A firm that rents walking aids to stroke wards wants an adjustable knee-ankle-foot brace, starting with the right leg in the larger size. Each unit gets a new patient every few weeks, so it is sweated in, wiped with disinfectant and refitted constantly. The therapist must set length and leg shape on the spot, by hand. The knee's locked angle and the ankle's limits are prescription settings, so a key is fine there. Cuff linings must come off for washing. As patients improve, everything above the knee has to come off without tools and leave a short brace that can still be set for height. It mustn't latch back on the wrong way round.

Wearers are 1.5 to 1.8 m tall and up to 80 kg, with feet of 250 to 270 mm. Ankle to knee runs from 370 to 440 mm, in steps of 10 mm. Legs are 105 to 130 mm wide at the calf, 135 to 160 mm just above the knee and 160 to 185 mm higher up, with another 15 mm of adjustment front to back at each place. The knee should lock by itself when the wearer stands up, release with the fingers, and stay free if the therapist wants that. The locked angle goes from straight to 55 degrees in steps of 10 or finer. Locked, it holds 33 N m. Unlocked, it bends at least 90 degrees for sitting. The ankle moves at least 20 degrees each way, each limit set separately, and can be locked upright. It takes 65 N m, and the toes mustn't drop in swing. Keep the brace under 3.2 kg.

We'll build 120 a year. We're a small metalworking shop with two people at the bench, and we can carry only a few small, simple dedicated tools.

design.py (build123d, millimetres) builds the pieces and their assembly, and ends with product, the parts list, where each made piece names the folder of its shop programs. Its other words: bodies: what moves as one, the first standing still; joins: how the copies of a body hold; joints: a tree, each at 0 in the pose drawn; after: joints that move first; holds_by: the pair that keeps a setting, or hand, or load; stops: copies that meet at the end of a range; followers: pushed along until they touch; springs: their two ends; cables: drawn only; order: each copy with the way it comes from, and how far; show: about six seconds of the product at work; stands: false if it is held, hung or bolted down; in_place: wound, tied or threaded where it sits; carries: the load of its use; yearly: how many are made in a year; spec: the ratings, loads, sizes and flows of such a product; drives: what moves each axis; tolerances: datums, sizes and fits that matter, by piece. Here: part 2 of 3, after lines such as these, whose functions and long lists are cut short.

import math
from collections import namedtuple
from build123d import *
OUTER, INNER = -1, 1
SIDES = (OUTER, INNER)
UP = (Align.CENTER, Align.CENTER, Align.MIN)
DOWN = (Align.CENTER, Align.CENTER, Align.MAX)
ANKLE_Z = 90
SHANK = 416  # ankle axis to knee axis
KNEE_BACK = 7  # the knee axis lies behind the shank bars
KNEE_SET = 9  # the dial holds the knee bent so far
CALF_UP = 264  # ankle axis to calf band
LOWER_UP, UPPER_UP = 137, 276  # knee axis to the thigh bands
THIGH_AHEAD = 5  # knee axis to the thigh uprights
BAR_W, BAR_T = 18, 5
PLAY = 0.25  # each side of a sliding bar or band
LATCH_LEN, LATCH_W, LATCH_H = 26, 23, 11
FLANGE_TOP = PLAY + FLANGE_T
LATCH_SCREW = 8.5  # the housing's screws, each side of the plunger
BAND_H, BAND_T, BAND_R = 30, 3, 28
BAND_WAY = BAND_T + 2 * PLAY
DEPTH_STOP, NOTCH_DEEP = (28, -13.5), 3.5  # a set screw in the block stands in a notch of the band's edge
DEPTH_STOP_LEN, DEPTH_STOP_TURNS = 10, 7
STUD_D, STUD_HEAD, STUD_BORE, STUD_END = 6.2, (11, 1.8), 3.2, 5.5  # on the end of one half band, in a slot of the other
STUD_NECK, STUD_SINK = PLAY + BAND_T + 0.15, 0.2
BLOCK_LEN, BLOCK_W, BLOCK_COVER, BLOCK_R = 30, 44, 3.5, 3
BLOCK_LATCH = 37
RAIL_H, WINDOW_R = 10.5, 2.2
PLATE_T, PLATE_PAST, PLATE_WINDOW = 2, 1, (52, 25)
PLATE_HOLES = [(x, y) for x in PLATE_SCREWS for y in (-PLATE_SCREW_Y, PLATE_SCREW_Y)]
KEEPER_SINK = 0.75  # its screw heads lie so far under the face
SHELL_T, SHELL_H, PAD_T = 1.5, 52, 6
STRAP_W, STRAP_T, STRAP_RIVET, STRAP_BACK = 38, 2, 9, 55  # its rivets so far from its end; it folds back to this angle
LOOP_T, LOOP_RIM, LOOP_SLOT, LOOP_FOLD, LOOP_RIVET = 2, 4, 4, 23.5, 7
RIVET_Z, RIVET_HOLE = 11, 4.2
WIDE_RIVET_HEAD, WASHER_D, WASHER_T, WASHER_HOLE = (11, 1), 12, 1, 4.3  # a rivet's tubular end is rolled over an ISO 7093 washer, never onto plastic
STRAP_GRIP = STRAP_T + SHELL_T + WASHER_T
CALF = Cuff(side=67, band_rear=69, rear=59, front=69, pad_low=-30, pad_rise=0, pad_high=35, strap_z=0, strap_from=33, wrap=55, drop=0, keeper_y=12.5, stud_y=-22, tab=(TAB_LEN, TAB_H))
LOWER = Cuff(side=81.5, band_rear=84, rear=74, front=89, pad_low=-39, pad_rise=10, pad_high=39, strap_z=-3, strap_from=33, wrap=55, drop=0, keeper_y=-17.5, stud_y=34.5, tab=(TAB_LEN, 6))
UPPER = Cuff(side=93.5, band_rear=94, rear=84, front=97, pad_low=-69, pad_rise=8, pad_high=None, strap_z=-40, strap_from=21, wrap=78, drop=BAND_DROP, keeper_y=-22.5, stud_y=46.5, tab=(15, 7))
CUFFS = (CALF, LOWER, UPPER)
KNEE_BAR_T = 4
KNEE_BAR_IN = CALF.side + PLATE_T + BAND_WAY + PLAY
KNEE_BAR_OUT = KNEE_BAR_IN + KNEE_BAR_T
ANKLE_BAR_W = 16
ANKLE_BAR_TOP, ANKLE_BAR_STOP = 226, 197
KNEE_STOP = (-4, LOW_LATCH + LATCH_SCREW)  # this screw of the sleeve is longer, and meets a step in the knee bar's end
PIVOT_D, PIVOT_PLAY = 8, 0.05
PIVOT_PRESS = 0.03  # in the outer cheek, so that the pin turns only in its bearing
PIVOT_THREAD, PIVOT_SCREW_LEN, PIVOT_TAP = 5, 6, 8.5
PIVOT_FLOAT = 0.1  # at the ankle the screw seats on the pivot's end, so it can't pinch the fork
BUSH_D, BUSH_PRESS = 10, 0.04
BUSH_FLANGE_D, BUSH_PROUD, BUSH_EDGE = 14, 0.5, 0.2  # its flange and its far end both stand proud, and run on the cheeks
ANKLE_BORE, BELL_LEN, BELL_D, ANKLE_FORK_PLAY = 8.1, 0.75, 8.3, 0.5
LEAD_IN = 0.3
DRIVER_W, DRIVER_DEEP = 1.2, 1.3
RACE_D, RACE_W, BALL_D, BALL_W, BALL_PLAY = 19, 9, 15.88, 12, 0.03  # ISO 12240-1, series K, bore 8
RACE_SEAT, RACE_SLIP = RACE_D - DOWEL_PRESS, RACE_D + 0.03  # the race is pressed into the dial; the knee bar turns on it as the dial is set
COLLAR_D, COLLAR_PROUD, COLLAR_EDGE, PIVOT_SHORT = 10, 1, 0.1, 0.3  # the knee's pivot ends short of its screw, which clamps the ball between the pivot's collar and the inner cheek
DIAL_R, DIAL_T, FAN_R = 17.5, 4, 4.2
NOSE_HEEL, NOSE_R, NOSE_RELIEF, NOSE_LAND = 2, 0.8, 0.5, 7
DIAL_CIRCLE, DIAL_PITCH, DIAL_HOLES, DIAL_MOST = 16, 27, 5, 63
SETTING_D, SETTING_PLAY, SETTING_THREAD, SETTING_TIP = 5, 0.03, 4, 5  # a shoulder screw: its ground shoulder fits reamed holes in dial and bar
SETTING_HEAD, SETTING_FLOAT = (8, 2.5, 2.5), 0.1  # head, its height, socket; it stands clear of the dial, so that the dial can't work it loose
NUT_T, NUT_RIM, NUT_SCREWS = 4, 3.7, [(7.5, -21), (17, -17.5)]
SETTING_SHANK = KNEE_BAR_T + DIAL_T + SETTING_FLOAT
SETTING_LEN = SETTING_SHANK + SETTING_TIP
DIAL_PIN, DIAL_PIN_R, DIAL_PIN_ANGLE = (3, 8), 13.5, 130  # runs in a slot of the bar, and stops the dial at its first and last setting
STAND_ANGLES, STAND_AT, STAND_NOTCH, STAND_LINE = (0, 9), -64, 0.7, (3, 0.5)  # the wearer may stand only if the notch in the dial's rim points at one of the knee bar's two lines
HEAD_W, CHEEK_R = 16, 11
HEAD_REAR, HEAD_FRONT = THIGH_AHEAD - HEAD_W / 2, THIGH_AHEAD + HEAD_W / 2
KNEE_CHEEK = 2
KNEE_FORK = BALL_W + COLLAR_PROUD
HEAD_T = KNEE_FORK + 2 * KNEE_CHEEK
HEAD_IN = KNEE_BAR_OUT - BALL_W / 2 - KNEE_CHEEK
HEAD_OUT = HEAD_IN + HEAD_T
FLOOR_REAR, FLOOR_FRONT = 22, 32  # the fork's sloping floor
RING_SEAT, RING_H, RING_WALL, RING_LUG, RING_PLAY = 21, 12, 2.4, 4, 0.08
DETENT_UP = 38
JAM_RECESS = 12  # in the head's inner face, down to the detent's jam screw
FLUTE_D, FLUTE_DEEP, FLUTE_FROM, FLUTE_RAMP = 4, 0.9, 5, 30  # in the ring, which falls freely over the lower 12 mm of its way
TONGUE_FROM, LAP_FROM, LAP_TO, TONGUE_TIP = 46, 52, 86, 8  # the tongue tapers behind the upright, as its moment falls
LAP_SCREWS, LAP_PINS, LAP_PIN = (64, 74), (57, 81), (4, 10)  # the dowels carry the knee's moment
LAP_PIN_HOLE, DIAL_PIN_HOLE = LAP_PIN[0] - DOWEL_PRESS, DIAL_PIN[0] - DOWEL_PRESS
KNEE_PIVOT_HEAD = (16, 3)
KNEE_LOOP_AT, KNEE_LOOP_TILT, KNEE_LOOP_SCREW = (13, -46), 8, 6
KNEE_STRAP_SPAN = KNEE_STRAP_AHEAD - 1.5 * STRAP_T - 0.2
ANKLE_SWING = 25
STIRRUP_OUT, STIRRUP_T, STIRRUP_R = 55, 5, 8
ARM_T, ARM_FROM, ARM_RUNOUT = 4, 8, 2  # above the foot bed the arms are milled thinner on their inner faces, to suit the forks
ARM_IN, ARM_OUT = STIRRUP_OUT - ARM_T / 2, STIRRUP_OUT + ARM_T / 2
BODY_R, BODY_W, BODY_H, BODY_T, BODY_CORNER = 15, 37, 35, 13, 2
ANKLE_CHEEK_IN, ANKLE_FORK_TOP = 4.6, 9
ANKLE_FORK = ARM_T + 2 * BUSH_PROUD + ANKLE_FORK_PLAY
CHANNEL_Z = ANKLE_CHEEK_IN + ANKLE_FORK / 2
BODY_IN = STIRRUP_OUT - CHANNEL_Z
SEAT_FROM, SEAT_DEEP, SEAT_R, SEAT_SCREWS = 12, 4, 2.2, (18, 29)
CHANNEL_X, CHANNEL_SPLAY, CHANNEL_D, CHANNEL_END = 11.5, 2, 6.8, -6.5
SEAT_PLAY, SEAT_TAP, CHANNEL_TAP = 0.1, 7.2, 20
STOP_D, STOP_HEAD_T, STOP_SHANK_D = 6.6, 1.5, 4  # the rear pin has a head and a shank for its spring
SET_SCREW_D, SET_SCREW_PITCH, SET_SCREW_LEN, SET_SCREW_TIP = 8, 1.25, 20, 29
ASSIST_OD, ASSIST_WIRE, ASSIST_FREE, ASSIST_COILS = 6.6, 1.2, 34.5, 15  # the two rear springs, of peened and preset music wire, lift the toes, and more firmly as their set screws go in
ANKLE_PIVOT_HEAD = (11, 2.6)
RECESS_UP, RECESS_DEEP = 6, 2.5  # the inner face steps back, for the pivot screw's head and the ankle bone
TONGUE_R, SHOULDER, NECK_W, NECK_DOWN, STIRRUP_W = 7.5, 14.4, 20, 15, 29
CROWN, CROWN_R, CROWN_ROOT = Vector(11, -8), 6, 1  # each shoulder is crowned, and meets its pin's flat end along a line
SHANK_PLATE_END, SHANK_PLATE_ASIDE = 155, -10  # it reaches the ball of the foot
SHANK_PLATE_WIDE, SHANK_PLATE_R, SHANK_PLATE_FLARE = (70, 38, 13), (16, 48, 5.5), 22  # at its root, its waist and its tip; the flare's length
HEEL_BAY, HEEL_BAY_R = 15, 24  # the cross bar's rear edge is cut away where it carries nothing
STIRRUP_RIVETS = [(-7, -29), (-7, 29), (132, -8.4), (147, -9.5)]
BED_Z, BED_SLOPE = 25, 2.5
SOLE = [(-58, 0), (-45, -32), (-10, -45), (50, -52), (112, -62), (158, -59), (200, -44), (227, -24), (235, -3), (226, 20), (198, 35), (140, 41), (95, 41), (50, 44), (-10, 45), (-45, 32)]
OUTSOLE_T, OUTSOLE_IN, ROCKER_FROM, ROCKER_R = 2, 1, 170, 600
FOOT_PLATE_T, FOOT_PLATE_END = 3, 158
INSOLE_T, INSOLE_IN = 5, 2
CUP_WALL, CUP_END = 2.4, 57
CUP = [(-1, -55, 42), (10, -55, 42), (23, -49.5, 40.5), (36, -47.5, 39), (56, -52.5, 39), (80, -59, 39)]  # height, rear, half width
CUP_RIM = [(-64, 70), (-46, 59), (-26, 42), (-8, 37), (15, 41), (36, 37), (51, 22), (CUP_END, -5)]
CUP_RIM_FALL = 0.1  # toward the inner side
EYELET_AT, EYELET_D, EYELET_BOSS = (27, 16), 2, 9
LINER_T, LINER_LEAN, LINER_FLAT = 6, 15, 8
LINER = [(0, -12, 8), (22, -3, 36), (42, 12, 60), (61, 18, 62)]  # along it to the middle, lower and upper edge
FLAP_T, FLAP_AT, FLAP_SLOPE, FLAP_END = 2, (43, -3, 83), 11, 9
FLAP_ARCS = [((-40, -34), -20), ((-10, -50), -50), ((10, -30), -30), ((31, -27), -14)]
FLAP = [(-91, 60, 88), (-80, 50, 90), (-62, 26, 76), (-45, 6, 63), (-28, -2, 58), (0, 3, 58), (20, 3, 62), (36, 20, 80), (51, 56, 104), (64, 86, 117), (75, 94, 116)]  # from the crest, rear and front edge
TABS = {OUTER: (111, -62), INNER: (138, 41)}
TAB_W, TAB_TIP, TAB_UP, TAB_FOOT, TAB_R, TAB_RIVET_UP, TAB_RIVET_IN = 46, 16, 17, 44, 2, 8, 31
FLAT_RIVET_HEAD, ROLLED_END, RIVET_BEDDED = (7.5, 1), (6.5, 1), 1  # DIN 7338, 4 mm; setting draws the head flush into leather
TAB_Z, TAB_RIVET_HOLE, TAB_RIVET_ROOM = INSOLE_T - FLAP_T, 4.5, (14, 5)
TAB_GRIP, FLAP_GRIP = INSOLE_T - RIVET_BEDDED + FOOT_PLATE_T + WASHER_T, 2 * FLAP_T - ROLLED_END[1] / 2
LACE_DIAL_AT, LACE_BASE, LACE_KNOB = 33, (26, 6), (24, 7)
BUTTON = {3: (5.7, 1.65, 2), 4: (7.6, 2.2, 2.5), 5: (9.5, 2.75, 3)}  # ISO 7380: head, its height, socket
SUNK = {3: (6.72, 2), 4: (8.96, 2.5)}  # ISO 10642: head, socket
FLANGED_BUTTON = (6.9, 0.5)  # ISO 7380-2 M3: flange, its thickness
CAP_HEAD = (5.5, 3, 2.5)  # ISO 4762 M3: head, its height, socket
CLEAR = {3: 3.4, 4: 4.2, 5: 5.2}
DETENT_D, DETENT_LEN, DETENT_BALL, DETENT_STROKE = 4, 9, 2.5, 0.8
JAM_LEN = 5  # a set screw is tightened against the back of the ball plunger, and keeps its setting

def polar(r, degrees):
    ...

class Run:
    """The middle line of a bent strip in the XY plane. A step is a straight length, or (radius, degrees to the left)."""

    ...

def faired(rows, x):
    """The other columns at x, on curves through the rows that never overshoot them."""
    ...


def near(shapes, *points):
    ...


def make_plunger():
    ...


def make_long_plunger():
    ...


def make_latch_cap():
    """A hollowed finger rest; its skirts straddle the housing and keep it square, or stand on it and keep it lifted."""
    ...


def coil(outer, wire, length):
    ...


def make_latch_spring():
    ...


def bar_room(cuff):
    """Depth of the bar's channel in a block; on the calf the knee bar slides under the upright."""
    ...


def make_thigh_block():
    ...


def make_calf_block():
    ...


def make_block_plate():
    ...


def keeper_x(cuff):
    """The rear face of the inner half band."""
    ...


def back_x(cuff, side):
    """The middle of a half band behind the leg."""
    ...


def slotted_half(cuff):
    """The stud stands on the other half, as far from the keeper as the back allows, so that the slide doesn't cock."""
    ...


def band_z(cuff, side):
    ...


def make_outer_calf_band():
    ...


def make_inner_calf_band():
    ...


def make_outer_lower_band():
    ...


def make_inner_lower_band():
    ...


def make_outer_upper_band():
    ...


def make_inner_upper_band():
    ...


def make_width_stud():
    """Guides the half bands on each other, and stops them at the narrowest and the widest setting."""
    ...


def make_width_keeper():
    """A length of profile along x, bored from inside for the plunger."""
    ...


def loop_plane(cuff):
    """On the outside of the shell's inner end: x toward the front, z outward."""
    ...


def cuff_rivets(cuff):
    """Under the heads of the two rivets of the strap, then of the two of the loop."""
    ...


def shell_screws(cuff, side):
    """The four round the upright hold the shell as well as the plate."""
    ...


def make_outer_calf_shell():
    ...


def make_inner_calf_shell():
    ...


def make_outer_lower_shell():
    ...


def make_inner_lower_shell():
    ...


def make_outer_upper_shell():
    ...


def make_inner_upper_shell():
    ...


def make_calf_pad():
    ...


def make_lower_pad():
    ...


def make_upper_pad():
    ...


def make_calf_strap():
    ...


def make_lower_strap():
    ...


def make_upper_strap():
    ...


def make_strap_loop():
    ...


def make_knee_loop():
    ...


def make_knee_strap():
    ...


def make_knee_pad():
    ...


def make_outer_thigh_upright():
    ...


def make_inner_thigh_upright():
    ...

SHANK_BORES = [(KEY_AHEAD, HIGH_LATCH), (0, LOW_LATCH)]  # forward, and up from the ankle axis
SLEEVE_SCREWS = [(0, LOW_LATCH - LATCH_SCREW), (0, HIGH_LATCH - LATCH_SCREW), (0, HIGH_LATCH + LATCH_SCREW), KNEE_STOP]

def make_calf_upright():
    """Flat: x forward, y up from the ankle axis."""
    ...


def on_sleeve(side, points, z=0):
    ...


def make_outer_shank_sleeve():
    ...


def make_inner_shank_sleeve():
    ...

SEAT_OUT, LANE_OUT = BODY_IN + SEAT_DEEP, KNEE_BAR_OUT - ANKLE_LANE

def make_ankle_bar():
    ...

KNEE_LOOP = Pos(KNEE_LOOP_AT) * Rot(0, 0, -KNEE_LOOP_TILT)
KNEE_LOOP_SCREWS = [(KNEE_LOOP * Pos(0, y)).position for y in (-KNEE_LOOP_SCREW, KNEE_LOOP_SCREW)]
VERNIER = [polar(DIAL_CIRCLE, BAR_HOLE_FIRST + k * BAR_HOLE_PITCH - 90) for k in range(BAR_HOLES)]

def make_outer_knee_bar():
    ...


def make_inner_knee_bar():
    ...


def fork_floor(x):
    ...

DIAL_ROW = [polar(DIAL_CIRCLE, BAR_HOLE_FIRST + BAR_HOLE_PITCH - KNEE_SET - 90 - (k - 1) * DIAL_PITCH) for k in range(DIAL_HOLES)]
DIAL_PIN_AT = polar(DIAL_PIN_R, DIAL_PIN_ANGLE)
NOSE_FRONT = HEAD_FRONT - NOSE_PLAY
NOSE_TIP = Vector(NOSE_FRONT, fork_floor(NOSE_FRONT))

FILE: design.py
def make_knee_dial():
    """The nose lies under the fork's floor; the ring sits on the step ahead of it."""
    step, root, land = HEAD_FRONT + RING_WALL + 1, NOSE_FRONT - NOSE_RELIEF, FLOOR_FRONT - NOSE_LAND
    with BuildPart() as dial:
        with BuildSketch() as outline:
            relief = [(root, RING_SEAT), (root, land - 1), (NOSE_FRONT, land)]
            Polygon(polar(DIAL_R - 1, 5), (step, RING_SEAT), *relief, NOSE_TIP, (NOSE_HEEL, fork_floor(NOSE_HEEL)), polar(DIAL_R - 1, 105), align=None)
            fillet(near(outline.vertices(), NOSE_TIP, (step, RING_SEAT)), NOSE_R)
            fillet(near(outline.vertices(), relief[0]), NOSE_RELIEF)
            Circle(DIAL_R)
            SlotArc(Edge.make_three_point_arc(DIAL_ROW[0], DIAL_ROW[2], DIAL_ROW[-1]), 2 * FAN_R)
            Circle(RACE_SEAT / 2, mode=Mode.SUBTRACT)
            with Locations(DIAL_ROW):
                Circle(SETTING_D / 2, mode=Mode.SUBTRACT)
            with Locations(DIAL_PIN_AT):
                Circle(DIAL_PIN_HOLE / 2, mode=Mode.SUBTRACT)
            with Locations(polar(DIAL_CIRCLE + FAN_R, STAND_AT)):
                Circle(STAND_NOTCH, mode=Mode.SUBTRACT)
        extrude(amount=DIAL_T)
    return dial.part


def make_nut_plate():
    """On the knee bar's inner face, with a thread behind each hole of the vernier."""
    with BuildPart() as plate:
        with BuildSketch():
            Polygon(VERNIER[0], *NUT_SCREWS, VERNIER[-1], align=None)
            offset(amount=NUT_RIM)
            Circle(DIAL_CIRCLE - NUT_RIM, mode=Mode.SUBTRACT)
            for points, d in ((VERNIER, SETTING_THREAD), (NUT_SCREWS, CLEAR[3])):
                with Locations(points):
                    Circle(d / 2, mode=Mode.SUBTRACT)
        extrude(amount=NUT_T)
    return plate.part


def knee_head_outline():
    with BuildSketch() as outline:
        Circle(CHEEK_R)
        tip = [(THIGH_AHEAD + way * TONGUE_TIP / 2, LAP_TO) for way in (1, -1)]
        Polygon((0, 0), polar(CHEEK_R, -5), (HEAD_FRONT, 16), (HEAD_FRONT, LAP_FROM), *tip, (HEAD_REAR, LAP_FROM), (HEAD_REAR, 0), align=None)
        fillet(near(outline.vertices(), (HEAD_REAR, CHEEK_R)), 6.5)
        fillet(outline.vertices().group_by(Axis.Y)[-1], 3)
    return outline.sketch


def knee_head():
    """z runs from the inner face to the outer."""
    with BuildPart() as head:
        extrude(knee_head_outline(), HEAD_T, dir=(0, 0, 1))
        with BuildSketch(Plane.XY.offset(KNEE_CHEEK)):
            Polygon((-DIAL_R, -DIAL_R), (DIAL_R, -DIAL_R), (DIAL_R, fork_floor(DIAL_R)), (-DIAL_R, fork_floor(-DIAL_R)), align=None)
        extrude(amount=KNEE_FORK, mode=Mode.SUBTRACT)
        with Locations((THIGH_AHEAD, TONGUE_FROM)):  # leaves the tongue that the upright lies on
            Box(2 * HEAD_W, LAP_TO, HEAD_T - BAR_T, align=(Align.CENTER, Align.MIN, Align.MIN), mode=Mode.SUBTRACT)
        with Locations((THIGH_AHEAD, DETENT_UP)):
            Cylinder(JAM_RECESS / 2, HEAD_T - DETENT_LEN - JAM_LEN, align=UP, mode=Mode.SUBTRACT)
        with Locations((0, 0, HEAD_T)):
            Hole(PIVOT_D / 2, HEAD_T)
            CounterSinkHole(COLLAR_D / 2, COLLAR_D / 2 + LEAD_IN, KNEE_CHEEK, 90)
            with Locations((THIGH_AHEAD, DETENT_UP)):
                Hole(DETENT_D / 2, HEAD_T)
            with Locations([(THIGH_AHEAD, y) for y in LAP_SCREWS]):
                Hole(CLEAR[5] / 2, HEAD_T)
            with Locations([(THIGH_AHEAD, y) for y in LAP_PINS]):
                Hole(LAP_PIN_HOLE / 2, HEAD_T)
    return head.part


def make_outer_knee_head():
    return knee_head()


def make_inner_knee_head():
    with BuildPart() as head:
        add(mirror(knee_head(), Plane.YZ, mode=Mode.PRIVATE))
    return head.part


RING_HOLE = (HEAD_W + 2 * RING_PLAY, HEAD_T + 2 * RING_PLAY)
FLUTES = [(0, side * (RING_HOLE[1] / 2 + FLUTE_DEEP - FLUTE_D / 2)) for side in SIDES]
FLUTE_POINT = FLUTE_D / 2 / math.tan(math.radians(FLUTE_RAMP))


def make_lock_ring():
    """Slides along z; the finger lug is at the front. Lifted right up, it clicks over the detent's ball and sits on it."""
    long, wide = (size + 2 * RING_WALL for size in RING_HOLE)
    with BuildPart() as ring:
        with BuildSketch() as outline:
            with Locations((-long / 2, 0)):
                Rectangle(long + RING_LUG, wide, align=(Align.MIN, Align.CENTER))
            ends = outline.vertices().group_by(Axis.X)
            fillet(ends[0], RING_WALL)
            fillet(outline.vertices().group_by(Axis.X)[-1], RING_WALL + RING_LUG)
            Rectangle(*RING_HOLE, mode=Mode.SUBTRACT)
        extrude(amount=RING_H)
        chamfer(ring.faces().sort_by(Axis.Z)[0].inner_wires()[0].edges(), LEAD_IN)
        with Locations(FLUTES):
            Cone(FLUTE_D / 2, 0, FLUTE_POINT, align=UP, mode=Mode.SUBTRACT)
            with Locations((0, 0, FLUTE_FROM)):
                Cylinder(FLUTE_D / 2, RING_H, align=UP, mode=Mode.SUBTRACT)
                Cone(0, FLUTE_D / 2, FLUTE_POINT, align=DOWN, mode=Mode.SUBTRACT)
    return ring.part


def pivot(head, length, seat_d, seat_len):
    """A domed, slotted pin whose seat is tight in the outer cheek, tapped for its retaining screw; the head bears on z = 0."""
    d, high = head
    with BuildPart() as pin:
        with BuildSketch(Plane.XZ):
            with BuildLine():
                r, land = (PIVOT_D - PIVOT_PLAY) / 2, (seat_d + PIVOT_PRESS) / 2
                collar = [(land - COLLAR_EDGE, -seat_len)] * (seat_d > PIVOT_D)
                Polyline((0, high), (0, -length), (r - LEAD_IN, -length), (r, LEAD_IN - length), (r, -seat_len), *collar, (land, LEAD_IN - seat_len), (land, 0), (d / 2, 0), (d / 2, 1))
                TangentArc((0, high), (d / 2, 1), tangent=(1, 0))
            make_face()
        revolve(axis=Axis.Z)
        with Locations((0, 0, -length)):
            Cylinder(PIVOT_THREAD / 2, PIVOT_TAP, align=UP, mode=Mode.SUBTRACT)
        with Locations((0, 0, high)):
            Box(d, DRIVER_W, DRIVER_DEEP, align=DOWN, mode=Mode.SUBTRACT)
    return pin.part


KNEE_PIVOT = (KNEE_PIVOT_HEAD, HEAD_T - PIVOT_SHORT, COLLAR_D, KNEE_CHEEK + COLLAR_PROUD)
ANKLE_PIVOT = (ANKLE_PIVOT_HEAD, BODY_T - RECESS_DEEP + PIVOT_FLOAT, PIVOT_D, BODY_T - ANKLE_CHEEK_IN - ANKLE_FORK)


def make_knee_pivot():
    return pivot(*KNEE_PIVOT)


def make_ankle_pivot():
    return pivot(*ANKLE_PIVOT)


def make_ankle_bush():
    """Pressed into the stirrup up to its flange, which lies under z = 0. It is greased."""
    with BuildPart() as part:
        Cylinder(BUSH_FLANGE_D / 2, BUSH_PROUD, align=DOWN)
        chamfer(part.edges().sort_by(Axis.Z)[0], BUSH_EDGE)
        Cylinder((BUSH_D + BUSH_PRESS) / 2, ARM_T, align=UP)
        Cylinder((BUSH_D - PIVOT_PLAY) / 2, ARM_T + BUSH_PROUD, align=UP)
        chamfer(part.edges().sort_by(Axis.Z)[-1], BUSH_EDGE)
        Hole(ANKLE_BORE / 2)
        with Locations((0, 0, -BUSH_PROUD), Pos(0, 0, ARM_T + BUSH_PROUD) * Rot(180, 0, 0)):
            Cone(BELL_D / 2, ANKLE_BORE / 2, BELL_LEN, align=UP, mode=Mode.SUBTRACT)
    return part.part


# ---------------------------------------------------------------- ankle


def channel(end):
    """z runs up the front (1) or rear (-1) channel from the level of the pivot."""
    return Plane((end * CHANNEL_X, 0, CHANNEL_Z), (0, 0, 1), polar(1, 90 - end * CHANNEL_SPLAY))


def stop_height(lift):
    """The end of a stop pin along its channel when the stirrup's shoulder is turned up so far."""
    crown = (CROWN.rotate(Axis.Z, lift) - Vector(CHANNEL_X, 0)).rotate(Axis.Z, CHANNEL_SPLAY)
    past_the_end = max(0, abs(crown.X) - STOP_D / 2 + LEAD_IN)
    return crown.Y + math.sqrt(CROWN_R**2 - past_the_end**2)


STOP_SEAT = stop_height(0)
STOP_TRAVEL = stop_height(ANKLE_SWING) - STOP_SEAT
STOP_LEN = SET_SCREW_TIP - STOP_SEAT - STOP_TRAVEL


def ankle_body_outline():
    with BuildSketch() as outline:
        with BuildLine():
            flank = polar(BODY_R, -6)
            Polyline(flank, (BODY_W / 2, BODY_H), (-BODY_W / 2, BODY_H), (-flank.X, flank.Y))
            ThreePointArc((-flank.X, flank.Y), (0, -BODY_R), flank)
        make_face()
        fillet(outline.vertices().group_by(Axis.Y)[-1], BODY_CORNER)
    return outline.sketch


def make_ankle_body():
    """z runs from the inner face to the outer; front and rear are alike."""
    with BuildPart() as body:
        extrude(ankle_body_outline(), BODY_T, dir=(0, 0, 1))
        with Locations((0, ANKLE_FORK_TOP, ANKLE_CHEEK_IN)):
            Box(2 * BODY_W, BODY_H, ANKLE_FORK, align=(Align.CENTER, Align.MAX, Align.MIN), mode=Mode.SUBTRACT)
        with BuildSketch():
            with Locations((0, SEAT_FROM)):
                RectangleRounded(ANKLE_BAR_W + SEAT_PLAY, BODY_H, SEAT_R, align=(Align.CENTER, Align.MIN))
        extrude(amount=SEAT_DEEP, mode=Mode.SUBTRACT)
        with Locations([(0, y, SEAT_DEEP) for y in SEAT_SCREWS]):
            Cylinder(2, SEAT_TAP, align=UP, mode=Mode.SUBTRACT)
        with Locations((0, 0, BODY_T)):
            CounterSinkHole(PIVOT_D / 2, PIVOT_D / 2 + LEAD_IN, BODY_T, 90)
        with Locations((0, RECESS_UP)):
            Box(2 * BODY_W, BODY_H, RECESS_DEEP, align=(Align.CENTER, Align.MAX, Align.MIN), mode=Mode.SUBTRACT)
        for end in (-1, 1):
            for d, bottom in ((CHANNEL_D, CHANNEL_END), (SET_SCREW_D, CHANNEL_TAP)):
                with Locations(channel(end).offset(bottom)):
                    Cylinder(d / 2, 2 * BODY_H, align=UP, mode=Mode.SUBTRACT)
            with Locations(channel(end).offset(CHANNEL_END)):  # the drill's point
                Cone(0, CHANNEL_D / 2, 0.3 * CHANNEL_D, align=DOWN, mode=Mode.SUBTRACT)
    return body.part


def stop_pin(shank_d):
    """Stands directly on the stirrup's shoulder."""
    with BuildPart() as pin:
        Cylinder(STOP_D / 2, STOP_HEAD_T, align=UP)
        Cylinder(shank_d / 2, STOP_LEN, align=UP)
        ends = pin.edges().filter_by(GeomType.CIRCLE).sort_by(Axis.Z)
        chamfer([ends[0], ends[-1]], LEAD_IN)
    return pin.part


def make_front_stop_pin():
    return stop_pin(STOP_D)


def make_rear_stop_pin():
    return stop_pin(STOP_SHANK_D)


def make_ankle_spring():
    return coil(ASSIST_OD, ASSIST_WIRE, SET_SCREW_TIP - STOP_SEAT - STOP_HEAD_T)


BED = Pos(0, 0, BED_Z) * Rot(0, BED_SLOPE, 0)
PIVOT_ON_BED = (BED.inverse() * Pos(0, 0, ANKLE_Z)).position
STIRRUP_Z = -FOOT_PLATE_T - STIRRUP_T
FLARE_UP = STIRRUP_T + STIRRUP_R + 1  # the arms keep their full width through the bends
BEND_FROM = ARM_OUT - STIRRUP_T - STIRRUP_R


def stirrup_run():
    """Seen from the front: x across the foot, y up from the foot bed."""
    radius, top, out = STIRRUP_R + STIRRUP_T / 2, PIVOT_ON_BED.Z + TONGUE_R + 1, ARM_OUT - STIRRUP_T / 2
    arm = top - STIRRUP_Z - STIRRUP_T / 2 - radius
    return Run((-out, top), 270, [arm, (radius, 90), 2 * (out - radius), (radius, 90), arm])


def stirrup_plan():
    """The shank plate flares into the cross bar, which takes its moment in torsion; it tapers as that moment falls toward the ball of the foot."""
    front = PIVOT_ON_BED.X + STIRRUP_W / 2
    long = SHANK_PLATE_END - front
    root, waist, tip = ([(front + x, SHANK_PLATE_ASIDE * x / long + side * wide / 2) for side in SIDES] for x, wide in zip((0, SHANK_PLATE_FLARE, long), SHANK_PLATE_WIDE))
    with BuildSketch() as plan:
        with Locations((PIVOT_ON_BED.X, 0)):
            Rectangle(STIRRUP_W, 2 * ARM_OUT)
        Polygon(root[0], waist[0], *tip, waist[1], root[1], align=None)
        for corners, radius in zip((root, waist, tip), SHANK_PLATE_R):
            fillet(near(plan.vertices(), *corners), radius)
        with Locations((front - STIRRUP_W + HEEL_BAY - HEEL_BAY_R, 0)):
            Circle(HEEL_BAY_R, mode=Mode.SUBTRACT)
        fillet(plan.vertices().group_by(Axis.X)[0].filter_by_position(Axis.Y, -HEEL_BAY_R, HEEL_BAY_R), STIRRUP_T)
    return plan.sketch


def stirrup_arm():
    """Seen from the side, about the pivot: the tongue between two crowned shoulders, the neck, and the flare down to the foot plate."""
    a, b, c = TONGUE_R + CROWN_ROOT, CROWN_R + CROWN_ROOT, CROWN.length
    root = CROWN.rotate(Axis.Z, math.degrees(math.acos((a * a + c * c - b * b) / (2 * a * c)))) * (a / c)
    tongue, inside = root * (TONGUE_R / a), CROWN + (root - CROWN) * (CROWN_R / b)
    corner = Vector(SHOULDER, CROWN.Y + math.sqrt(CROWN_R**2 - (SHOULDER - CROWN.X) ** 2))
    cheek, neck, bottom = Vector(SHOULDER, -5.5), Vector(NECK_W / 2, -NECK_DOWN), STIRRUP_Z - PIVOT_ON_BED.Z
    foot = [Vector(way * STIRRUP_W / 2, bottom + up).rotate(Axis.Z, -BED_SLOPE) for way, ups in ((1, (FLARE_UP, 0)), (-1, (0, FLARE_UP))) for up in ups]
    with BuildSketch() as arm:
        with BuildLine():
            RadiusArc((0, TONGUE_R), tongue, TONGUE_R)
            RadiusArc(tongue, inside, -CROWN_ROOT)
            RadiusArc(inside, corner, CROWN_R)
            Polyline(corner, cheek, neck)
            mirror(about=Plane.YZ)
            Polyline(neck, *foot, (-neck.X, neck.Y))
        make_face()
        for point, radius in ((neck, 15), (cheek, 4)):
            fillet(near(arm.vertices(), point, (-point.X, point.Y)), radius)
        Circle(BUSH_D / 2, mode=Mode.SUBTRACT)
    return arm.sketch


def stirrup_blank():
    """As cut and bent, in one thickness."""
    with BuildPart() as blank:
        extrude(Plane.YZ * stirrup_run().section(STIRRUP_T), SHANK_PLATE_END, both=True)
        with BuildSketch(Plane.XZ):
            with Locations(Pos(PIVOT_ON_BED.X, PIVOT_ON_BED.Z) * Rot(0, 0, BED_SLOPE)):
                add(stirrup_arm())
        extrude(amount=2 * STIRRUP_OUT, both=True, mode=Mode.INTERSECT)
        Box(4 * STIRRUP_W, 2 * BEND_FROM, 4 * STIRRUP_T, mode=Mode.SUBTRACT)
        with BuildSketch(Plane.XY.offset(STIRRUP_Z)):
            add(stirrup_plan())
            Rectangle(2 * SHANK_PLATE_END, 2 * BEND_FROM, mode=Mode.INTERSECT)
            with Locations(STIRRUP_RIVETS):
                Circle(RIVET_HOLE / 2, mode=Mode.SUBTRACT)
        extrude(amount=STIRRUP_T)
    return blank.part


def make_stirrup():
    """On the foot bed. Its shoulders are level when the shoe stands."""
    with BuildPart() as stirrup:
        add(stirrup_blank())
        with BuildSketch(Plane.YZ):
            with Locations((0, ARM_FROM)):
                RectangleRounded(2 * ARM_IN, ANKLE_Z, ARM_RUNOUT, align=(Align.CENTER, Align.MIN))
        extrude(amount=STIRRUP_W, both=True, mode=Mode.SUBTRACT)
        chamfer(near(stirrup.edges(), *(PIVOT_ON_BED + Vector(0, side * ARM_OUT) for side in SIDES)), LEAD_IN)
    return stirrup.part


# ---------------------------------------------------------------- shoe


def sole_plan(inset=0):
    with BuildSketch() as plan:
        with BuildLine():
            edge = Spline(SOLE, periodic=True, mode=Mode.PRIVATE).edge()
            Spline([edge @ (k / 64) + (edge % (k / 64)).rotate(Axis.Z, 90) * inset for k in range(64)], periodic=True)
        make_face()
    return plan.sketch


def outsole_run():
    """Seen from the side: flat, then the toe's rocker."""
    return Run((SOLE[0][0] - 5, OUTSOLE_T / 2), 0, [ROCKER_FROM - SOLE[0][0] + 5, (ROCKER_R, 7)])


def make_outsole():
    with BuildPart() as sole:
        extrude(Plane.XZ * outsole_run().section(OUTSOLE_T), 100, both=True)
        extrude(sole_plan(OUTSOLE_IN), BED_Z, both=True, mode=Mode.INTERSECT)
    return sole.part


def tab_place(side):
    """In the insole at the sole's edge: x inward, y up, z along the foot."""
    return Plane((*TABS[side], TAB_Z), (0, -side, 0), (-side, 0, 0)).location

def tab_rivet(side):
    return (tab_place(side) * Pos(TAB_RIVET_IN, FLAP_T - RIVET_BEDDED)).position


TAB_RIVETS = [tuple(tab_rivet(side))[:2] for side in SIDES]
RIVET_ROOMS = [(STIRRUP_RIVETS, STIRRUP_Z, 10, 3), (TAB_RIVETS, -FOOT_PLATE_T, *TAB_RIVET_ROOM)]  # in the midsole: places, top, diameter, depth


def make_midsole():
    """A wedge under the foot bed, let in for foot plate, stirrup and the rivets' rolled ends."""
    run = outsole_run()
    with BuildPart() as sole:
        extrude(sole_plan(), 2 * BED_Z, dir=(0, 0, -1))
        with BuildSketch(Plane(BED.inverse() * Plane.XZ.location)):
            with BuildLine():
                heel, ball, mid, toe = (run.at(s, OUTSOLE_T / 2) for s in (0, run.legs[1][0], run.length - 30, run.length))
                ThreePointArc(ball, mid, toe)
                Polyline(toe, (toe.X, -2 * BED_Z), (heel.X - 5, -2 * BED_Z), (heel.X - 5, heel.Y), ball)
            make_face()
        extrude(amount=100, both=True, mode=Mode.SUBTRACT)
        with Locations((FOOT_PLATE_END + PLAY, 0)):
            Box(300, 200, FOOT_PLATE_T, align=(Align.MAX, Align.CENTER, Align.MAX), mode=Mode.SUBTRACT)
        with BuildSketch():
            add(stirrup_plan())
            offset(amount=0.5)
        extrude(amount=STIRRUP_Z, mode=Mode.SUBTRACT)
        for points, top, d, deep in RIVET_ROOMS:
            with Locations([(x, y, top) for x, y in points]):
                Cylinder(d / 2, deep, align=DOWN, mode=Mode.SUBTRACT)
    return sole.part


def cup_section(z, rear, half, front):
    with BuildSketch(Plane.XY.offset(z)) as section:
        with BuildLine():
            ThreePointArc((rear + half, half), (rear, 0), (rear + half, -half))
            Polyline((rear + half, -half), (front, -half), (front, half), (rear + half, half))
        make_face()
    return section.sketch


def eyelet(side):
    """On the outside of the heel cup's quarter, z outward."""
    return Plane((EYELET_AT[0], side * faired(CUP, EYELET_AT[1])[1], EYELET_AT[1]), (1, 0, 0), (0, side, 0))


def make_heel_cup():
    """Heel counter and quarters on a foot plate that reaches the ball."""
    levels = [CUP[0][0] + (CUP[-1][0] - CUP[0][0]) * k / 11 for k in range(12)]
    rows = [(z, *faired(CUP, z)) for z in levels]
    with BuildPart() as cup:
        loft([cup_section(z, rear, half, CUP_END + 5) for z, rear, half in rows])
        loft([cup_section(z, rear + CUP_WALL, half - CUP_WALL, CUP_END + 10) for z, rear, half in rows], mode=Mode.SUBTRACT)
        with BuildSketch(Plane.XZ):
            with BuildLine():
                Spline(CUP_RIM)
                Polyline(CUP_RIM[-1], (CUP_END, -10), (CUP_RIM[0][0], -10), CUP_RIM[0])
            make_face()
        extrude(amount=100, both=True, dir=(0, 1, -CUP_RIM_FALL), mode=Mode.INTERSECT)
        with BuildSketch():
            add(sole_plan())
            with Locations((FOOT_PLATE_END, 0)):
                Rectangle(300, 200, align=(Align.MAX, Align.CENTER), mode=Mode.INTERSECT)
            with Locations([(PIVOT_ON_BED.X, side * STIRRUP_OUT) for side in SIDES]):  # clears the stirrup's bends
                Rectangle(STIRRUP_W + 1, 2 * (STIRRUP_OUT - BEND_FROM) + 1, mode=Mode.SUBTRACT)
        extrude(amount=FOOT_PLATE_T, dir=(0, 0, -1))
        with Locations([eyelet(side).offset(-1) for side in SIDES]):
            Cone(EYELET_BOSS / 2 + 1, EYELET_BOSS / 2 - 1.5, 2.5, align=UP)
            Cylinder(EYELET_D / 2, 4 * CUP_WALL, mode=Mode.SUBTRACT)
        with Locations(STIRRUP_RIVETS):
            CounterBoreHole(RIVET_HOLE / 2, FLAT_RIVET_HEAD[0] / 2 + PLAY, FLAT_RIVET_HEAD[1], FOOT_PLATE_T)
        with Locations(TAB_RIVETS):
            Hole(TAB_RIVET_HOLE / 2, FOOT_PLATE_T)
    return cup.part


def tab_outline(end, beside):
    """The ear or the foot of a tab, tapering along x; beside: half its width at the fold."""
    root, tip = FLAP_T + TAB_R + 1, TAB_TIP / 2
    half = [(-root, beside), (root, beside), (root, TAB_W / 2), (end, tip)]
    with BuildSketch() as outline:
        Polygon(*dict.fromkeys([(x, -y) for x, y in half] + half[::-1]), align=None)
        fillet(outline.vertices().group_by(Axis.X)[-1], tip - 1)
    return outline.sketch


def insole_blank():
    _, rear, half = CUP[0]
    gap = CUP_WALL + 0.5
    with BuildPart() as blank:
        with BuildSketch():
            add(sole_plan(INSOLE_IN))
            with Locations((CUP_END + 1, 0)):
                Rectangle(300, 200, align=(Align.MAX, Align.CENTER), mode=Mode.SUBTRACT)
            add(cup_section(0, rear + gap, half - gap, CUP_END + 5))
            with Locations(TAB_RIVETS):
                Circle(RIVET_HOLE / 2, mode=Mode.SUBTRACT)
        extrude(amount=INSOLE_T, dir=(0, 0, 1))
    return blank.part


def tab_recess(side):
    with BuildSketch() as recess:
        with Locations(Pos(TABS[side]) * Rot(0, 0, -90 * side)):
            add(tab_outline(TAB_FOOT, TAB_W / 2))
        offset(amount=PLAY)
    return recess.sketch


def make_insole():
    """One unbroken cushion, with the tabs let into its face."""
    with BuildPart() as insole:
        add(insole_blank())
        for side in SIDES:
            extrude(Plane.XY.offset(TAB_Z) * tab_recess(side), FLAP_T, dir=(0, 0, 1), mode=Mode.SUBTRACT)
    return insole.part


LINER_PLACE = Pos(CUP[3][1] + CUP[3][2] + 1, 0, CUP[3][0]) * Rot(0, -LINER_LEAN, 0)


def liner_run():
    radius = CUP[3][2] - CUP_WALL - LINER_T / 2
    return Run((LINER_FLAT, radius), 180, [LINER_FLAT, (radius, 180), LINER_FLAT])


def make_heel_collar():
    run = liner_run()
    with BuildPart() as collar:
        extrude(run.section(LINER_T), 100, both=True, dir=(0, 0, 1))
        add(run.trim(LINER_T, lambda s: faired(LINER, min(s, run.length - s))), mode=Mode.INTERSECT)
    return collar.part


def tab_run():
    radius = TAB_R + FLAP_T / 2
    return Run((FLAP_T / 2, TAB_UP), 270, [TAB_UP - TAB_R - FLAP_T, (radius, 90), TAB_FOOT - TAB_R - FLAP_T])


def make_flap_tab():
    with BuildPart() as tab:
        extrude(tab_run().section(FLAP_T), TAB_W / 2, both=True, dir=(0, 0, 1))
        for plane, end in ((Plane.YZ, TAB_UP), (Plane.XZ, TAB_FOOT)):
            with BuildSketch(plane):
                add(tab_outline(end, TAB_W))
            extrude(amount=2 * TAB_FOOT, both=True, mode=Mode.INTERSECT)
        with Locations(Plane.YZ * Pos(TAB_RIVET_UP, 0), Plane.XZ * Pos(TAB_RIVET_IN, 0)):
            Cylinder(RIVET_HOLE / 2, 3 * FLAP_T, mode=Mode.SUBTRACT)
    return tab.part


FLAP_PLACE = Plane(FLAP_AT, (0, 1, 0), Vector(1, 0, 0).rotate(Axis.Y, FLAP_SLOPE)).location


def flap_rivet(side):
    """Under the head of the rivet through flap and tab, z outward."""
    return BED * tab_place(side) * Plane((-FLAP_T, TAB_RIVET_UP, 0), (0, 1, 0), (-1, 0, 0)).location


def flap_run():
    """Over the instep from the outer rivet to the inner."""
    legs = [FLAP_END + arc[0][1] - (FLAP_PLACE.inverse() * flap_rivet(side)).position.Y for side, arc in zip(SIDES, (FLAP_ARCS[0], FLAP_ARCS[-1]))]
    return Run.round_arcs(FLAP_ARCS, 90, 270, *legs)


def make_instep_flap():
    run = flap_run()
    crest = run.legs[4][0] + run.legs[4][1] / 2
    with BuildPart() as flap:
        extrude(run.section(FLAP_T), 150, both=True, dir=(0, 0, 1))
        add(run.trim(FLAP_T, lambda s: faired(FLAP, s - crest), 3), mode=Mode.INTERSECT)
        with Locations([FLAP_PLACE.inverse() * flap_rivet(side) for side in SIDES]):
            Cylinder(RIVET_HOLE / 2, 3 * FLAP_T, mode=Mode.SUBTRACT)
    return flap.part


# ---------------------------------------------------------------- bought parts


def make_lace_dial_base():
    with BuildPart() as base:
        Cone(LACE_BASE[0] / 2, LACE_KNOB[0] / 2 - 2, LACE_BASE[1], align=UP)
        Cylinder(4, LACE_BASE[1] + 4, align=UP)
    return base.part


def make_lace_dial_knob():
    d, high = LACE_KNOB
    with BuildPart() as knob:
        Cylinder(d / 2, high, align=UP)
        fillet(knob.edges().sort_by(Axis.Z)[-1], 1.5)
        with PolarLocations(d / 2 + 0.6, 16):
            Cylinder(1.4, high, align=UP, mode=Mode.SUBTRACT)
        Cylinder(4.05, 4.1, align=UP, mode=Mode.SUBTRACT)
    return knob.part


def socket(across, top, deep):
    with BuildPart() as key:
        with BuildSketch(Plane.XY.offset(top)):
            RegularPolygon(across / 2, 6, major_radius=False)
        extrude(amount=-deep)
    return key.part


def button_screw(d, length):
    head, high, across = BUTTON[d]
    with BuildPart() as screw:
        with BuildSketch(Plane.XZ):
            with BuildLine():
                Polyline((0.7 * across, high), (0, high), (0, -length), (0.4 * d, -length), (d / 2, 0.1 * d - length), (d / 2, 0), (head / 2, 0), (head / 2, 0.15 * high))
                RadiusArc((0.7 * across, high), (head / 2, 0.15 * high), 0.6 * head)
            make_face()
        revolve(axis=Axis.Z)
        add(socket(across, high, 0.65 * high), mode=Mode.SUBTRACT)
    return screw.part


def sunk_screw(d, length):
    head, across = SUNK[d]
    with BuildPart() as screw:
        Cylinder(d / 2, length, align=DOWN)
        Cone(d / 2, head / 2, (head - d) / 2, align=DOWN)
        add(socket(across, 0, 0.4 * d), mode=Mode.SUBTRACT)
    return screw.part


def set_screw(d, length):
    with BuildPart() as screw:
        Cylinder(d / 2, length, align=DOWN)
        chamfer(screw.edges().filter_by(GeomType.CIRCLE), min(0.12 * d, 0.6))
        add(socket(d / 2, 0, 0.6 * d), mode=Mode.SUBTRACT)
    return screw.part


def cap_screw(length):
    head, high, across = CAP_HEAD
    with BuildPart() as screw:
        Cylinder(head / 2, high, align=UP)
        Cylinder(1.5, length, align=DOWN)
        chamfer([screw.edges().sort_by(Axis.Z)[k] for k in (0, -1)], 0.3)
        add(socket(across, high, 0.55 * high), mode=Mode.SUBTRACT)
    return screw.part


def make_shell_screw():
    d, thick = FLANGED_BUTTON
    with BuildPart() as screw:
        add(button_screw(3, 10))
        Cylinder(d / 2, thick, align=UP)
    return screw.part


def make_setting_screw():
    """The shoulder carries the knee's moment and is drawn tight onto the nut plate; a nylon patch locks the thread. The head's underside lies on z = 0."""
    d, high, across = SETTING_HEAD
    with BuildPart() as screw:
        Cylinder(d / 2, high, align=UP)
        Cylinder((SETTING_D - SETTING_PLAY) / 2, SETTING_SHANK, align=DOWN)
        Cylinder(SETTING_THREAD / 2, SETTING_LEN, align=DOWN)
        ends = screw.edges().filter_by(GeomType.CIRCLE).sort_by(Axis.Z)
        chamfer([ends[0], ends[-1]], LEAD_IN)
        add(socket(across, high, 0.8 * high), mode=Mode.SUBTRACT)
    return screw.part


def dowel(d, length):
    """ISO 8734; the end that is struck lies on z = 0."""
    with BuildPart() as pin:
        Cylinder(d / 2, length - d / 6, align=DOWN)
        fillet(pin.edges().sort_by(Axis.Z)[-1], 0.08 * d)
        with Locations((0, 0, -length)):
            Cone(d / 2 - d / 6 * math.tan(math.radians(15)), d / 2, d / 6, align=UP)
    return pin.part


def tubular_rivet(grip, head=FLAT_RIVET_HEAD):
    """A semi-tubular 4 mm rivet with a flat head, as set."""
    d, high = head
    with BuildPart() as part:
        Cylinder(d / 2, high, align=UP)
        fillet(part.edges().sort_by(Axis.Z)[-1], 0.8 * high)
        Cylinder(2, grip, align=DOWN)
        with Locations((0, 0, -grip)):
            Cylinder(ROLLED_END[0] / 2, ROLLED_END[1], align=DOWN)
        with Locations((0, 0, -grip - ROLLED_END[1])):
            Cylinder(1.35, 3, align=UP, mode=Mode.SUBTRACT)
    return part.part


def make_rivet_washer():
    with BuildPart() as washer:
        Cylinder(WASHER_D / 2, WASHER_T, align=UP)
        Hole(WASHER_HOLE / 2)
    return washer.part


def make_bearing_race():
    with BuildPart() as race:
        Cylinder(RACE_D / 2, RACE_W)
        chamfer(race.edges().filter_by(GeomType.CIRCLE), LEAD_IN)
        Sphere((BALL_D + BALL_PLAY) / 2, mode=Mode.SUBTRACT)
    return race.part


def make_bearing_ball():
    with BuildPart() as ball:
        Sphere(BALL_D / 2)
        Box(BALL_D, BALL_D, BALL_W, mode=Mode.INTERSECT)
        with Locations((0, 0, BALL_W / 2), Pos(0, 0, -BALL_W / 2) * Rot(180, 0, 0)):
            CounterSinkHole(PIVOT_D / 2, PIVOT_D / 2 + LEAD_IN, BALL_W, 90)
    return ball.part


def make_detent_ball():
    with BuildPart() as part:
        with Locations((0, 0, DETENT_STROKE - DETENT_BALL / 2)):
            Sphere(DETENT_BALL / 2)
    return part.part


def make_detent_body():
    r = DETENT_BALL / 2
    lip = 0.12 * r
    with BuildPart() as body:
        Cylinder(DETENT_D / 2, DETENT_LEN, align=DOWN)
        chamfer(body.edges().filter_by(GeomType.CIRCLE), 0.08 * DETENT_D)
        Hole(math.sqrt(r * r - (r - DETENT_STROKE - lip) ** 2) + 0.02, lip)
        with Locations((0, 0, -lip)):
            Cylinder(r + 0.05, 0.6 * DETENT_LEN, align=DOWN, mode=Mode.SUBTRACT)
        with Locations((0, 0, -DETENT_LEN)):
            Box(2 * DETENT_D, 0.6, 0.7, align=UP, mode=Mode.SUBTRACT)
    return body.part


# ---------------------------------------------------------------- where things stand

ANKLE = Pos(0, 0, ANKLE_Z)
KNEE = Pos(-KNEE_BACK, 0, ANKLE_Z + SHANK)
THIGH = KNEE * Rot(0, -KNEE_SET, 0)
CUFF_AT = {CALF: ANKLE * Pos(0, 0, CALF_UP), LOWER: THIGH * Pos(THIGH_AHEAD, 0, LOWER_UP), UPPER: THIGH * Pos(THIGH_AHEAD, 0, UPPER_UP)}
BLOCKS = [(cuff, side) for cuff in CUFFS for side in SIDES]
FLIP = Rot(180, 0, 0)


def facing(side, out, x=0, z=0):
    """z outward and y up."""
    return Plane((x, side * out, z), (-side, 0, 0), (0, side, 0)).location


def flat(side, out, thick):
    """For a flat piece that points forward on both sides."""
    return Plane.XZ.offset(out if side == OUTER else -out - thick).location


def standing(side):
    """For a bar drawn along x with y out."""
    return Plane((0, 0, 0), (0, 0, 1), (-side, 0, 0)).location


def block_at(cuff, side):
    return CUFF_AT[cuff] * Plane((0, side * (cuff.side + PLATE_T), band_z(cuff, side)), (1, 0, 0), (0, side, 0)).location


DEPTH_LATCHES = [block_at(*block) * Pos(BLOCK_LATCH, 0, BAND_WAY - PLAY) for block in BLOCKS]
WIDTH_LATCHES = [CUFF_AT[cuff] * Plane((keeper_x(cuff), cuff.keeper_y, -cuff.drop), (0, 1, 0), (-1, 0, 0)).location for cuff in CUFFS]
SHANK_LATCHES = [ANKLE * Plane((x, side * KNEE_BAR_OUT, z), (0, 0, 1), (0, side, 0)).location for x, z in SHANK_BORES for side in SIDES]
SLEEVES = [ANKLE * Plane((0, side * KNEE_BAR_OUT, 0), (0, 0, 1), (0, side, 0)).location for side in SIDES]
DEPTH_STOPS = [block_at(*block) * Pos(*DEPTH_STOP, RAIL_H) for block in BLOCKS]
STUDS = [CUFF_AT[cuff] * Plane((back_x(cuff, -side) + side * BAND_T / 2, cuff.stud_y, -cuff.drop), (0, 1, 0), (side, 0, 0)).location for cuff in CUFFS for side in [slotted_half(cuff)]]
LATCHES = DEPTH_LATCHES + WIDTH_LATCHES + SHANK_LATCHES
CHANNELS = [ANKLE * facing(side, BODY_IN) * channel(-side * end).location for side in SIDES for end in (1, -1)]  # front, rear
BEARINGS = [THIGH * facing(side, KNEE_BAR_OUT) for side in SIDES]
DETENTS = [THIGH * facing(side, HEAD_OUT, THIGH_AHEAD, DETENT_UP) for side in SIDES]
LACE_DIAL = FLAP_PLACE * Plane((0, FLAP_T / 2, LACE_DIAL_AT), (1, 0, 0), (0, 1, 0)).location
KNEE_STRAP = KNEE * Pos(KNEE_LOOP_AT[0], 0, KNEE_LOOP_AT[1]) * Rot(0, KNEE_LOOP_TILT, 0)


def knee_point(side, out, point):
    return KNEE * facing(side, out, *tuple(point)[:2])


SETTINGS = [knee_point(side, KNEE_BAR_IN + SETTING_SHANK, VERNIER[1]) for side in SIDES]


if __name__ == "__main__":
    cap, latch_spring, short_plunger, long_plunger = make_latch_cap(), make_latch_spring(), make_plunger(), make_long_plunger()
    calf_block, thigh_block, block_plate, keeper, stud = make_calf_block(), make_thigh_block(), make_block_plate(), make_width_keeper(), make_width_stud()
    ankle_body, ankle_bar, calf_upright, dial, nut_plate, ring = make_ankle_body(), make_ankle_bar(), make_calf_upright(), make_knee_dial(), make_nut_plate(), make_lock_ring()
    ankle_bush, race, ball, ankle_pivot, knee_pivot, setting_screw = make_ankle_bush(), make_bearing_race(), make_bearing_ball(), make_ankle_pivot(), make_knee_pivot(), make_setting_screw()
    front_pin, rear_pin, ankle_spring, dial_pin, lap_pin = make_front_stop_pin(), make_rear_stop_pin(), make_ankle_spring(), dowel(*DIAL_PIN), dowel(*LAP_PIN)
    tab, strap_loop, knee_loop, detent, detent_ball = make_flap_tab(), make_strap_loop(), make_knee_loop(), make_detent_body(), make_detent_ball()
    m3x6, m3x8, m4x8, m5x6, m5x10 = button_screw(3, 6), button_screw(3, 8), button_screw(4, 8), button_screw(5, 6), button_screw(5, 10)
    sunk_m3x8, sunk_m3x10, sunk_m3x14, sunk_m4x10 = sunk_screw(3, 8), sunk_screw(3, 10), sunk_screw(3, 14), sunk_screw(4, 10)
    ankle_screw, depth_screw, height_screw, shell_screw = set_screw(SET_SCREW_D, SET_SCREW_LEN), set_screw(3, DEPTH_STOP_LEN), cap_screw(BAR_T - 1), make_shell_screw()
    stirrup_rivet, tab_pin, washer, jam_screw = tubular_rivet(-STIRRUP_Z - FLAT_RIVET_HEAD[1]), tubular_rivet(TAB_GRIP), make_rivet_washer(), set_screw(DETENT_D, JAM_LEN)
    flap_pin, strap_pin = tubular_rivet(FLAP_GRIP, WIDE_RIVET_HEAD), tubular_rivet(STRAP_GRIP, WIDE_RIVET_HEAD)
    assembly = Compound(children=[
        Pos(0, 0, 0) * make_outsole(),  # Outsole-1
        BED * make_midsole(),  # Midsole-1
        BED * make_heel_cup(),  # Heel cup-1
        BED * make_insole(),  # Insole-1
        BED * LINER_PLACE * make_heel_collar(),  # Heel collar-1
        *[BED * tab_place(side) * tab for side in SIDES],  # Flap tab
        *[BED * Pos(tab_rivet(side)) * tab_pin for side in SIDES],  # Tab rivet
        FLAP_PLACE * make_instep_flap(),  # Instep flap-1
        *[flap_rivet(side) * flap_pin for side in SIDES],  # Flap rivet
        LACE_DIAL * make_lace_dial_base(),  # Lace dial base-1
        LACE_DIAL * Pos(0, 0, LACE_BASE[1] + 0.1) * make_lace_dial_knob(),  # Lace dial knob-1
        BED * make_stirrup(),  # Stirrup-1
        *[BED * Pos(*point, -FLAT_RIVET_HEAD[1]) * stirrup_rivet for point in STIRRUP_RIVETS],  # Stirrup rivet
        *[ANKLE * facing(side, ARM_OUT) * FLIP * ankle_bush for side in SIDES],  # Ankle bush
        *[ANKLE * facing(side, BODY_IN) * ankle_body for side in SIDES],  # Ankle body
        *[ANKLE * facing(side, BODY_IN + BODY_T) * ankle_pivot for side in SIDES],  # Ankle pivot
        *[ANKLE * facing(side, BODY_IN + BODY_T - ANKLE_PIVOT[1]) * FLIP * m5x6 for side in SIDES],  # Pivot screw
        *[place * Pos(0, 0, STOP_SEAT) * front_pin for place in CHANNELS[::2]],  # Front stop pin
        *[place * Pos(0, 0, STOP_SEAT) * rear_pin for place in CHANNELS[1::2]],  # Rear stop pin
        *[place * Pos(0, 0, STOP_SEAT + STOP_HEAD_T) * ankle_spring for place in CHANNELS[1::2]],  # Ankle spring
        *[place * Pos(0, 0, SET_SCREW_TIP + SET_SCREW_LEN) * ankle_screw for place in CHANNELS],  # Ankle set screw
        *[ANKLE * standing(side) * ankle_bar for side in SIDES],  # Ankle bar
        *[ANKLE * facing(side, SEAT_OUT - BAR_T, 0, z) * FLIP * sunk_m4x10 for side in SIDES for z in SEAT_SCREWS],  # Ankle bar screw
        *[ANKLE * facing(side, LANE_OUT - BAR_T, 0, ANKLE_BAR_STOP) * FLIP * height_screw for side in SIDES],  # Height stop screw
        *[ANKLE * flat(side, KNEE_BAR_OUT + PLAY, BAR_T) * calf_upright for side in SIDES],  # Calf upright
        SLEEVES[0] * make_outer_shank_sleeve(),  # Outer shank sleeve-1
        SLEEVES[1] * make_inner_shank_sleeve(),  # Inner shank sleeve-1
        *[place * keeper for place in WIDTH_LATCHES],  # Width keeper
        *[place * stud for place in STUDS],  # Width stud
        *[place * Pos(0, 0, STUD_NECK + STUD_HEAD[1] - STUD_SINK) * sunk_m3x8 for place in STUDS],  # Stud screw
        *[place * Pos(x, 0, LATCH_H - KEEPER_SINK) * sunk_m3x10 for place in WIDTH_LATCHES for x in (-LATCH_SCREW, LATCH_SCREW)],  # Housing screw
        *[place * Pos(point) * sunk_m3x10 for place, side in zip(SLEEVES, SIDES) for point in on_sleeve(side, SLEEVE_SCREWS[:-1], LATCH_H)],  # Housing screw
        *[place * Pos(point) * sunk_m3x14 for place, side in zip(SLEEVES, SIDES) for point in on_sleeve(side, [KNEE_STOP], LATCH_H)],  # Knee bar stop screw
        *[place * cap for place in LATCHES],  # Latch cap
        *[place * Pos(0, 0, FLANGE_TOP) * latch_spring for place in LATCHES],  # Latch spring
        *[place * short_plunger for place in LATCHES[:-2]],  # Plunger
        *[place * long_plunger for place in LATCHES[-2:]],  # Long plunger
        *[block_at(*block) * calf_block for block in BLOCKS[:2]],  # Calf block
        *[block_at(*block) * thigh_block for block in BLOCKS[2:]],  # Thigh block
        *[block_at(*block) * block_plate for block in BLOCKS],  # Block plate
        *[block_at(cuff, side) * Pos(0, 0, bar_room(cuff) + BLOCK_COVER) * m4x8 for cuff, side in BLOCKS],  # Block screw
        *[block_at(*block) * Pos(*point, -PLATE_T) * FLIP * m3x8 for block in BLOCKS for point in PLATE_HOLES[4:]],  # Plate screw
        *[CUFF_AT[cuff] * place.location * shell_screw for cuff, side in BLOCKS for place in shell_screws(cuff, side)],  # Shell screw
        *[place * depth_screw for place in DEPTH_STOPS],  # Depth stop screw
        CUFF_AT[CALF] * make_outer_calf_band(),  # Outer calf band-1
        CUFF_AT[CALF] * make_inner_calf_band(),  # Inner calf band-1
        CUFF_AT[LOWER] * make_outer_lower_band(),  # Outer lower thigh band-1
        CUFF_AT[LOWER] * make_inner_lower_band(),  # Inner lower thigh band-1
        CUFF_AT[UPPER] * make_outer_upper_band(),  # Outer upper thigh band-1
        CUFF_AT[UPPER] * make_inner_upper_band(),  # Inner upper thigh band-1
        CUFF_AT[CALF] * make_outer_calf_shell(),  # Outer calf shell-1
        CUFF_AT[CALF] * make_inner_calf_shell(),  # Inner calf shell-1
        CUFF_AT[LOWER] * make_outer_lower_shell(),  # Outer lower thigh shell-1
        CUFF_AT[LOWER] * make_inner_lower_shell(),  # Inner lower thigh shell-1
        CUFF_AT[UPPER] * make_outer_upper_shell(),  # Outer upper thigh shell-1
        CUFF_AT[UPPER] * make_inner_upper_shell(),  # Inner upper thigh shell-1
        CUFF_AT[CALF] * make_calf_pad(),  # Calf pad-1
        CUFF_AT[LOWER] * make_lower_pad(),  # Lower thigh pad-1
        CUFF_AT[UPPER] * make_upper_pad(),  # Upper thigh pad-1
        CUFF_AT[CALF] * make_calf_strap(),  # Calf strap-1
        CUFF_AT[LOWER] * make_lower_strap(),  # Lower thigh strap-1
        CUFF_AT[UPPER] * make_upper_strap(),  # Upper thigh strap-1
        *[CUFF_AT[cuff] * loop_plane(cuff).location * strap_loop for cuff in CUFFS],  # Strap loop
        *[CUFF_AT[cuff] * place.location * strap_pin for cuff in CUFFS for place in cuff_rivets(cuff)],  # Strap rivet
        *[CUFF_AT[cuff] * place.location * Pos(0, 0, -STRAP_GRIP) * washer for cuff in CUFFS for place in cuff_rivets(cuff)],  # Rivet washer
        *[BED * Pos(tab_rivet(side)) * Pos(0, 0, -TAB_GRIP) * washer for side in SIDES],  # Rivet washer
        KNEE * flat(OUTER, KNEE_BAR_IN, KNEE_BAR_T) * make_outer_knee_bar(),  # Outer knee bar-1
        KNEE * flat(INNER, KNEE_BAR_IN, KNEE_BAR_T) * make_inner_knee_bar(),  # Inner knee bar-1
        *[place * race for place in BEARINGS],  # Knee bearing race
        *[place * ball for place in BEARINGS],  # Knee bearing ball
        *[THIGH * flat(side, KNEE_BAR_OUT, DIAL_T) * dial for side in SIDES],  # Knee dial
        *[THIGH * facing(side, KNEE_BAR_OUT + DIAL_T, DIAL_PIN_AT.X, DIAL_PIN_AT.Y) * dial_pin for side in SIDES],  # Dial stop pin
        *[place * setting_screw for place in SETTINGS],  # Dial setting screw
        *[KNEE * flat(side, KNEE_BAR_IN - NUT_T, NUT_T) * nut_plate for side in SIDES],  # Nut plate
        *[knee_point(side, KNEE_BAR_IN - NUT_T, point) * FLIP * m3x8 for side in SIDES for point in NUT_SCREWS],  # Nut plate screw
        *[KNEE * flat(side, KNEE_BAR_IN - LOOP_T, LOOP_T) * KNEE_LOOP * knee_loop for side in SIDES],  # Knee loop
        *[knee_point(side, KNEE_BAR_IN - LOOP_T, point) * FLIP * m3x6 for side in SIDES for point in KNEE_LOOP_SCREWS],  # Knee loop screw
        KNEE_STRAP * make_knee_strap(),  # Knee strap-1
        KNEE_STRAP * Plane.YZ.offset(KNEE_STRAP_SPAN - STRAP_T / 2 - PAD_T).location * make_knee_pad(),  # Knee pad-1
        THIGH * facing(OUTER, HEAD_IN) * make_outer_knee_head(),  # Outer knee head-1
        THIGH * facing(INNER, HEAD_IN) * make_inner_knee_head(),  # Inner knee head-1
        *[THIGH * facing(side, HEAD_OUT) * knee_pivot for side in SIDES],  # Knee pivot
        *[THIGH * facing(side, HEAD_IN) * FLIP * m5x6 for side in SIDES],  # Pivot screw
        *[THIGH * Pos(THIGH_AHEAD, side * (HEAD_IN + HEAD_T / 2), RING_SEAT) * ring for side in SIDES],  # Lock ring
        *[place * detent for place in DETENTS],  # Ball plunger body
        *[place * detent_ball for place in DETENTS],  # Ball plunger ball

        *[place * Pos(0, 0, -DETENT_LEN - JAM_LEN) * FLIP * jam_screw for place in DETENTS],  # Plunger jam screw
        THIGH * Pos(THIGH_AHEAD, 0, 0) * standing(OUTER) * make_outer_thigh_upright(),  # Outer thigh upright-1
        THIGH * Pos(THIGH_AHEAD, 0, 0) * standing(INNER) * make_inner_thigh_upright(),  # Inner thigh upright-1
        *[THIGH * facing(side, HEAD_OUT - BAR_T, THIGH_AHEAD, z) * FLIP * m5x10 for side in SIDES for z in LAP_SCREWS],  # Upright screw
        *[THIGH * facing(side, HEAD_OUT + BAR_T, THIGH_AHEAD, z) * lap_pin for side in SIDES for z in LAP_PINS],  # Upright dowel
    ])


# ---------------------------------------------------------------- the product


def spot(place, x=0, y=0, z=0):
    return [round(v, 3) for v in (place * Pos(x, y, z)).position]


def way(place, x=0, y=0, z=1):
    return [round(v, 5) + 0 for v in (place * Pos(x, y, z)).position - place.position]


def some(name, *numbers):
    return [f"{name}-{n}" for n in numbers]


def pair(name, k, count=2):
    """The k-th two (or so many) copies, counted from 1."""
    return some(name, *range(count * (k - 1) + 1, count * k + 1))


def put(copies, direction, travel, **more):
    return {"put": [copies] if isinstance(copies, str) else copies, "from": list(direction), "travel": travel, **more}


def made(folder, material, finish, **more):
    return {"folder": folder, "material": material, "finish": finish, **more}


def bought(name, finish="stainless steel", **more):
    return {"bought": name, "finish": finish, **more}
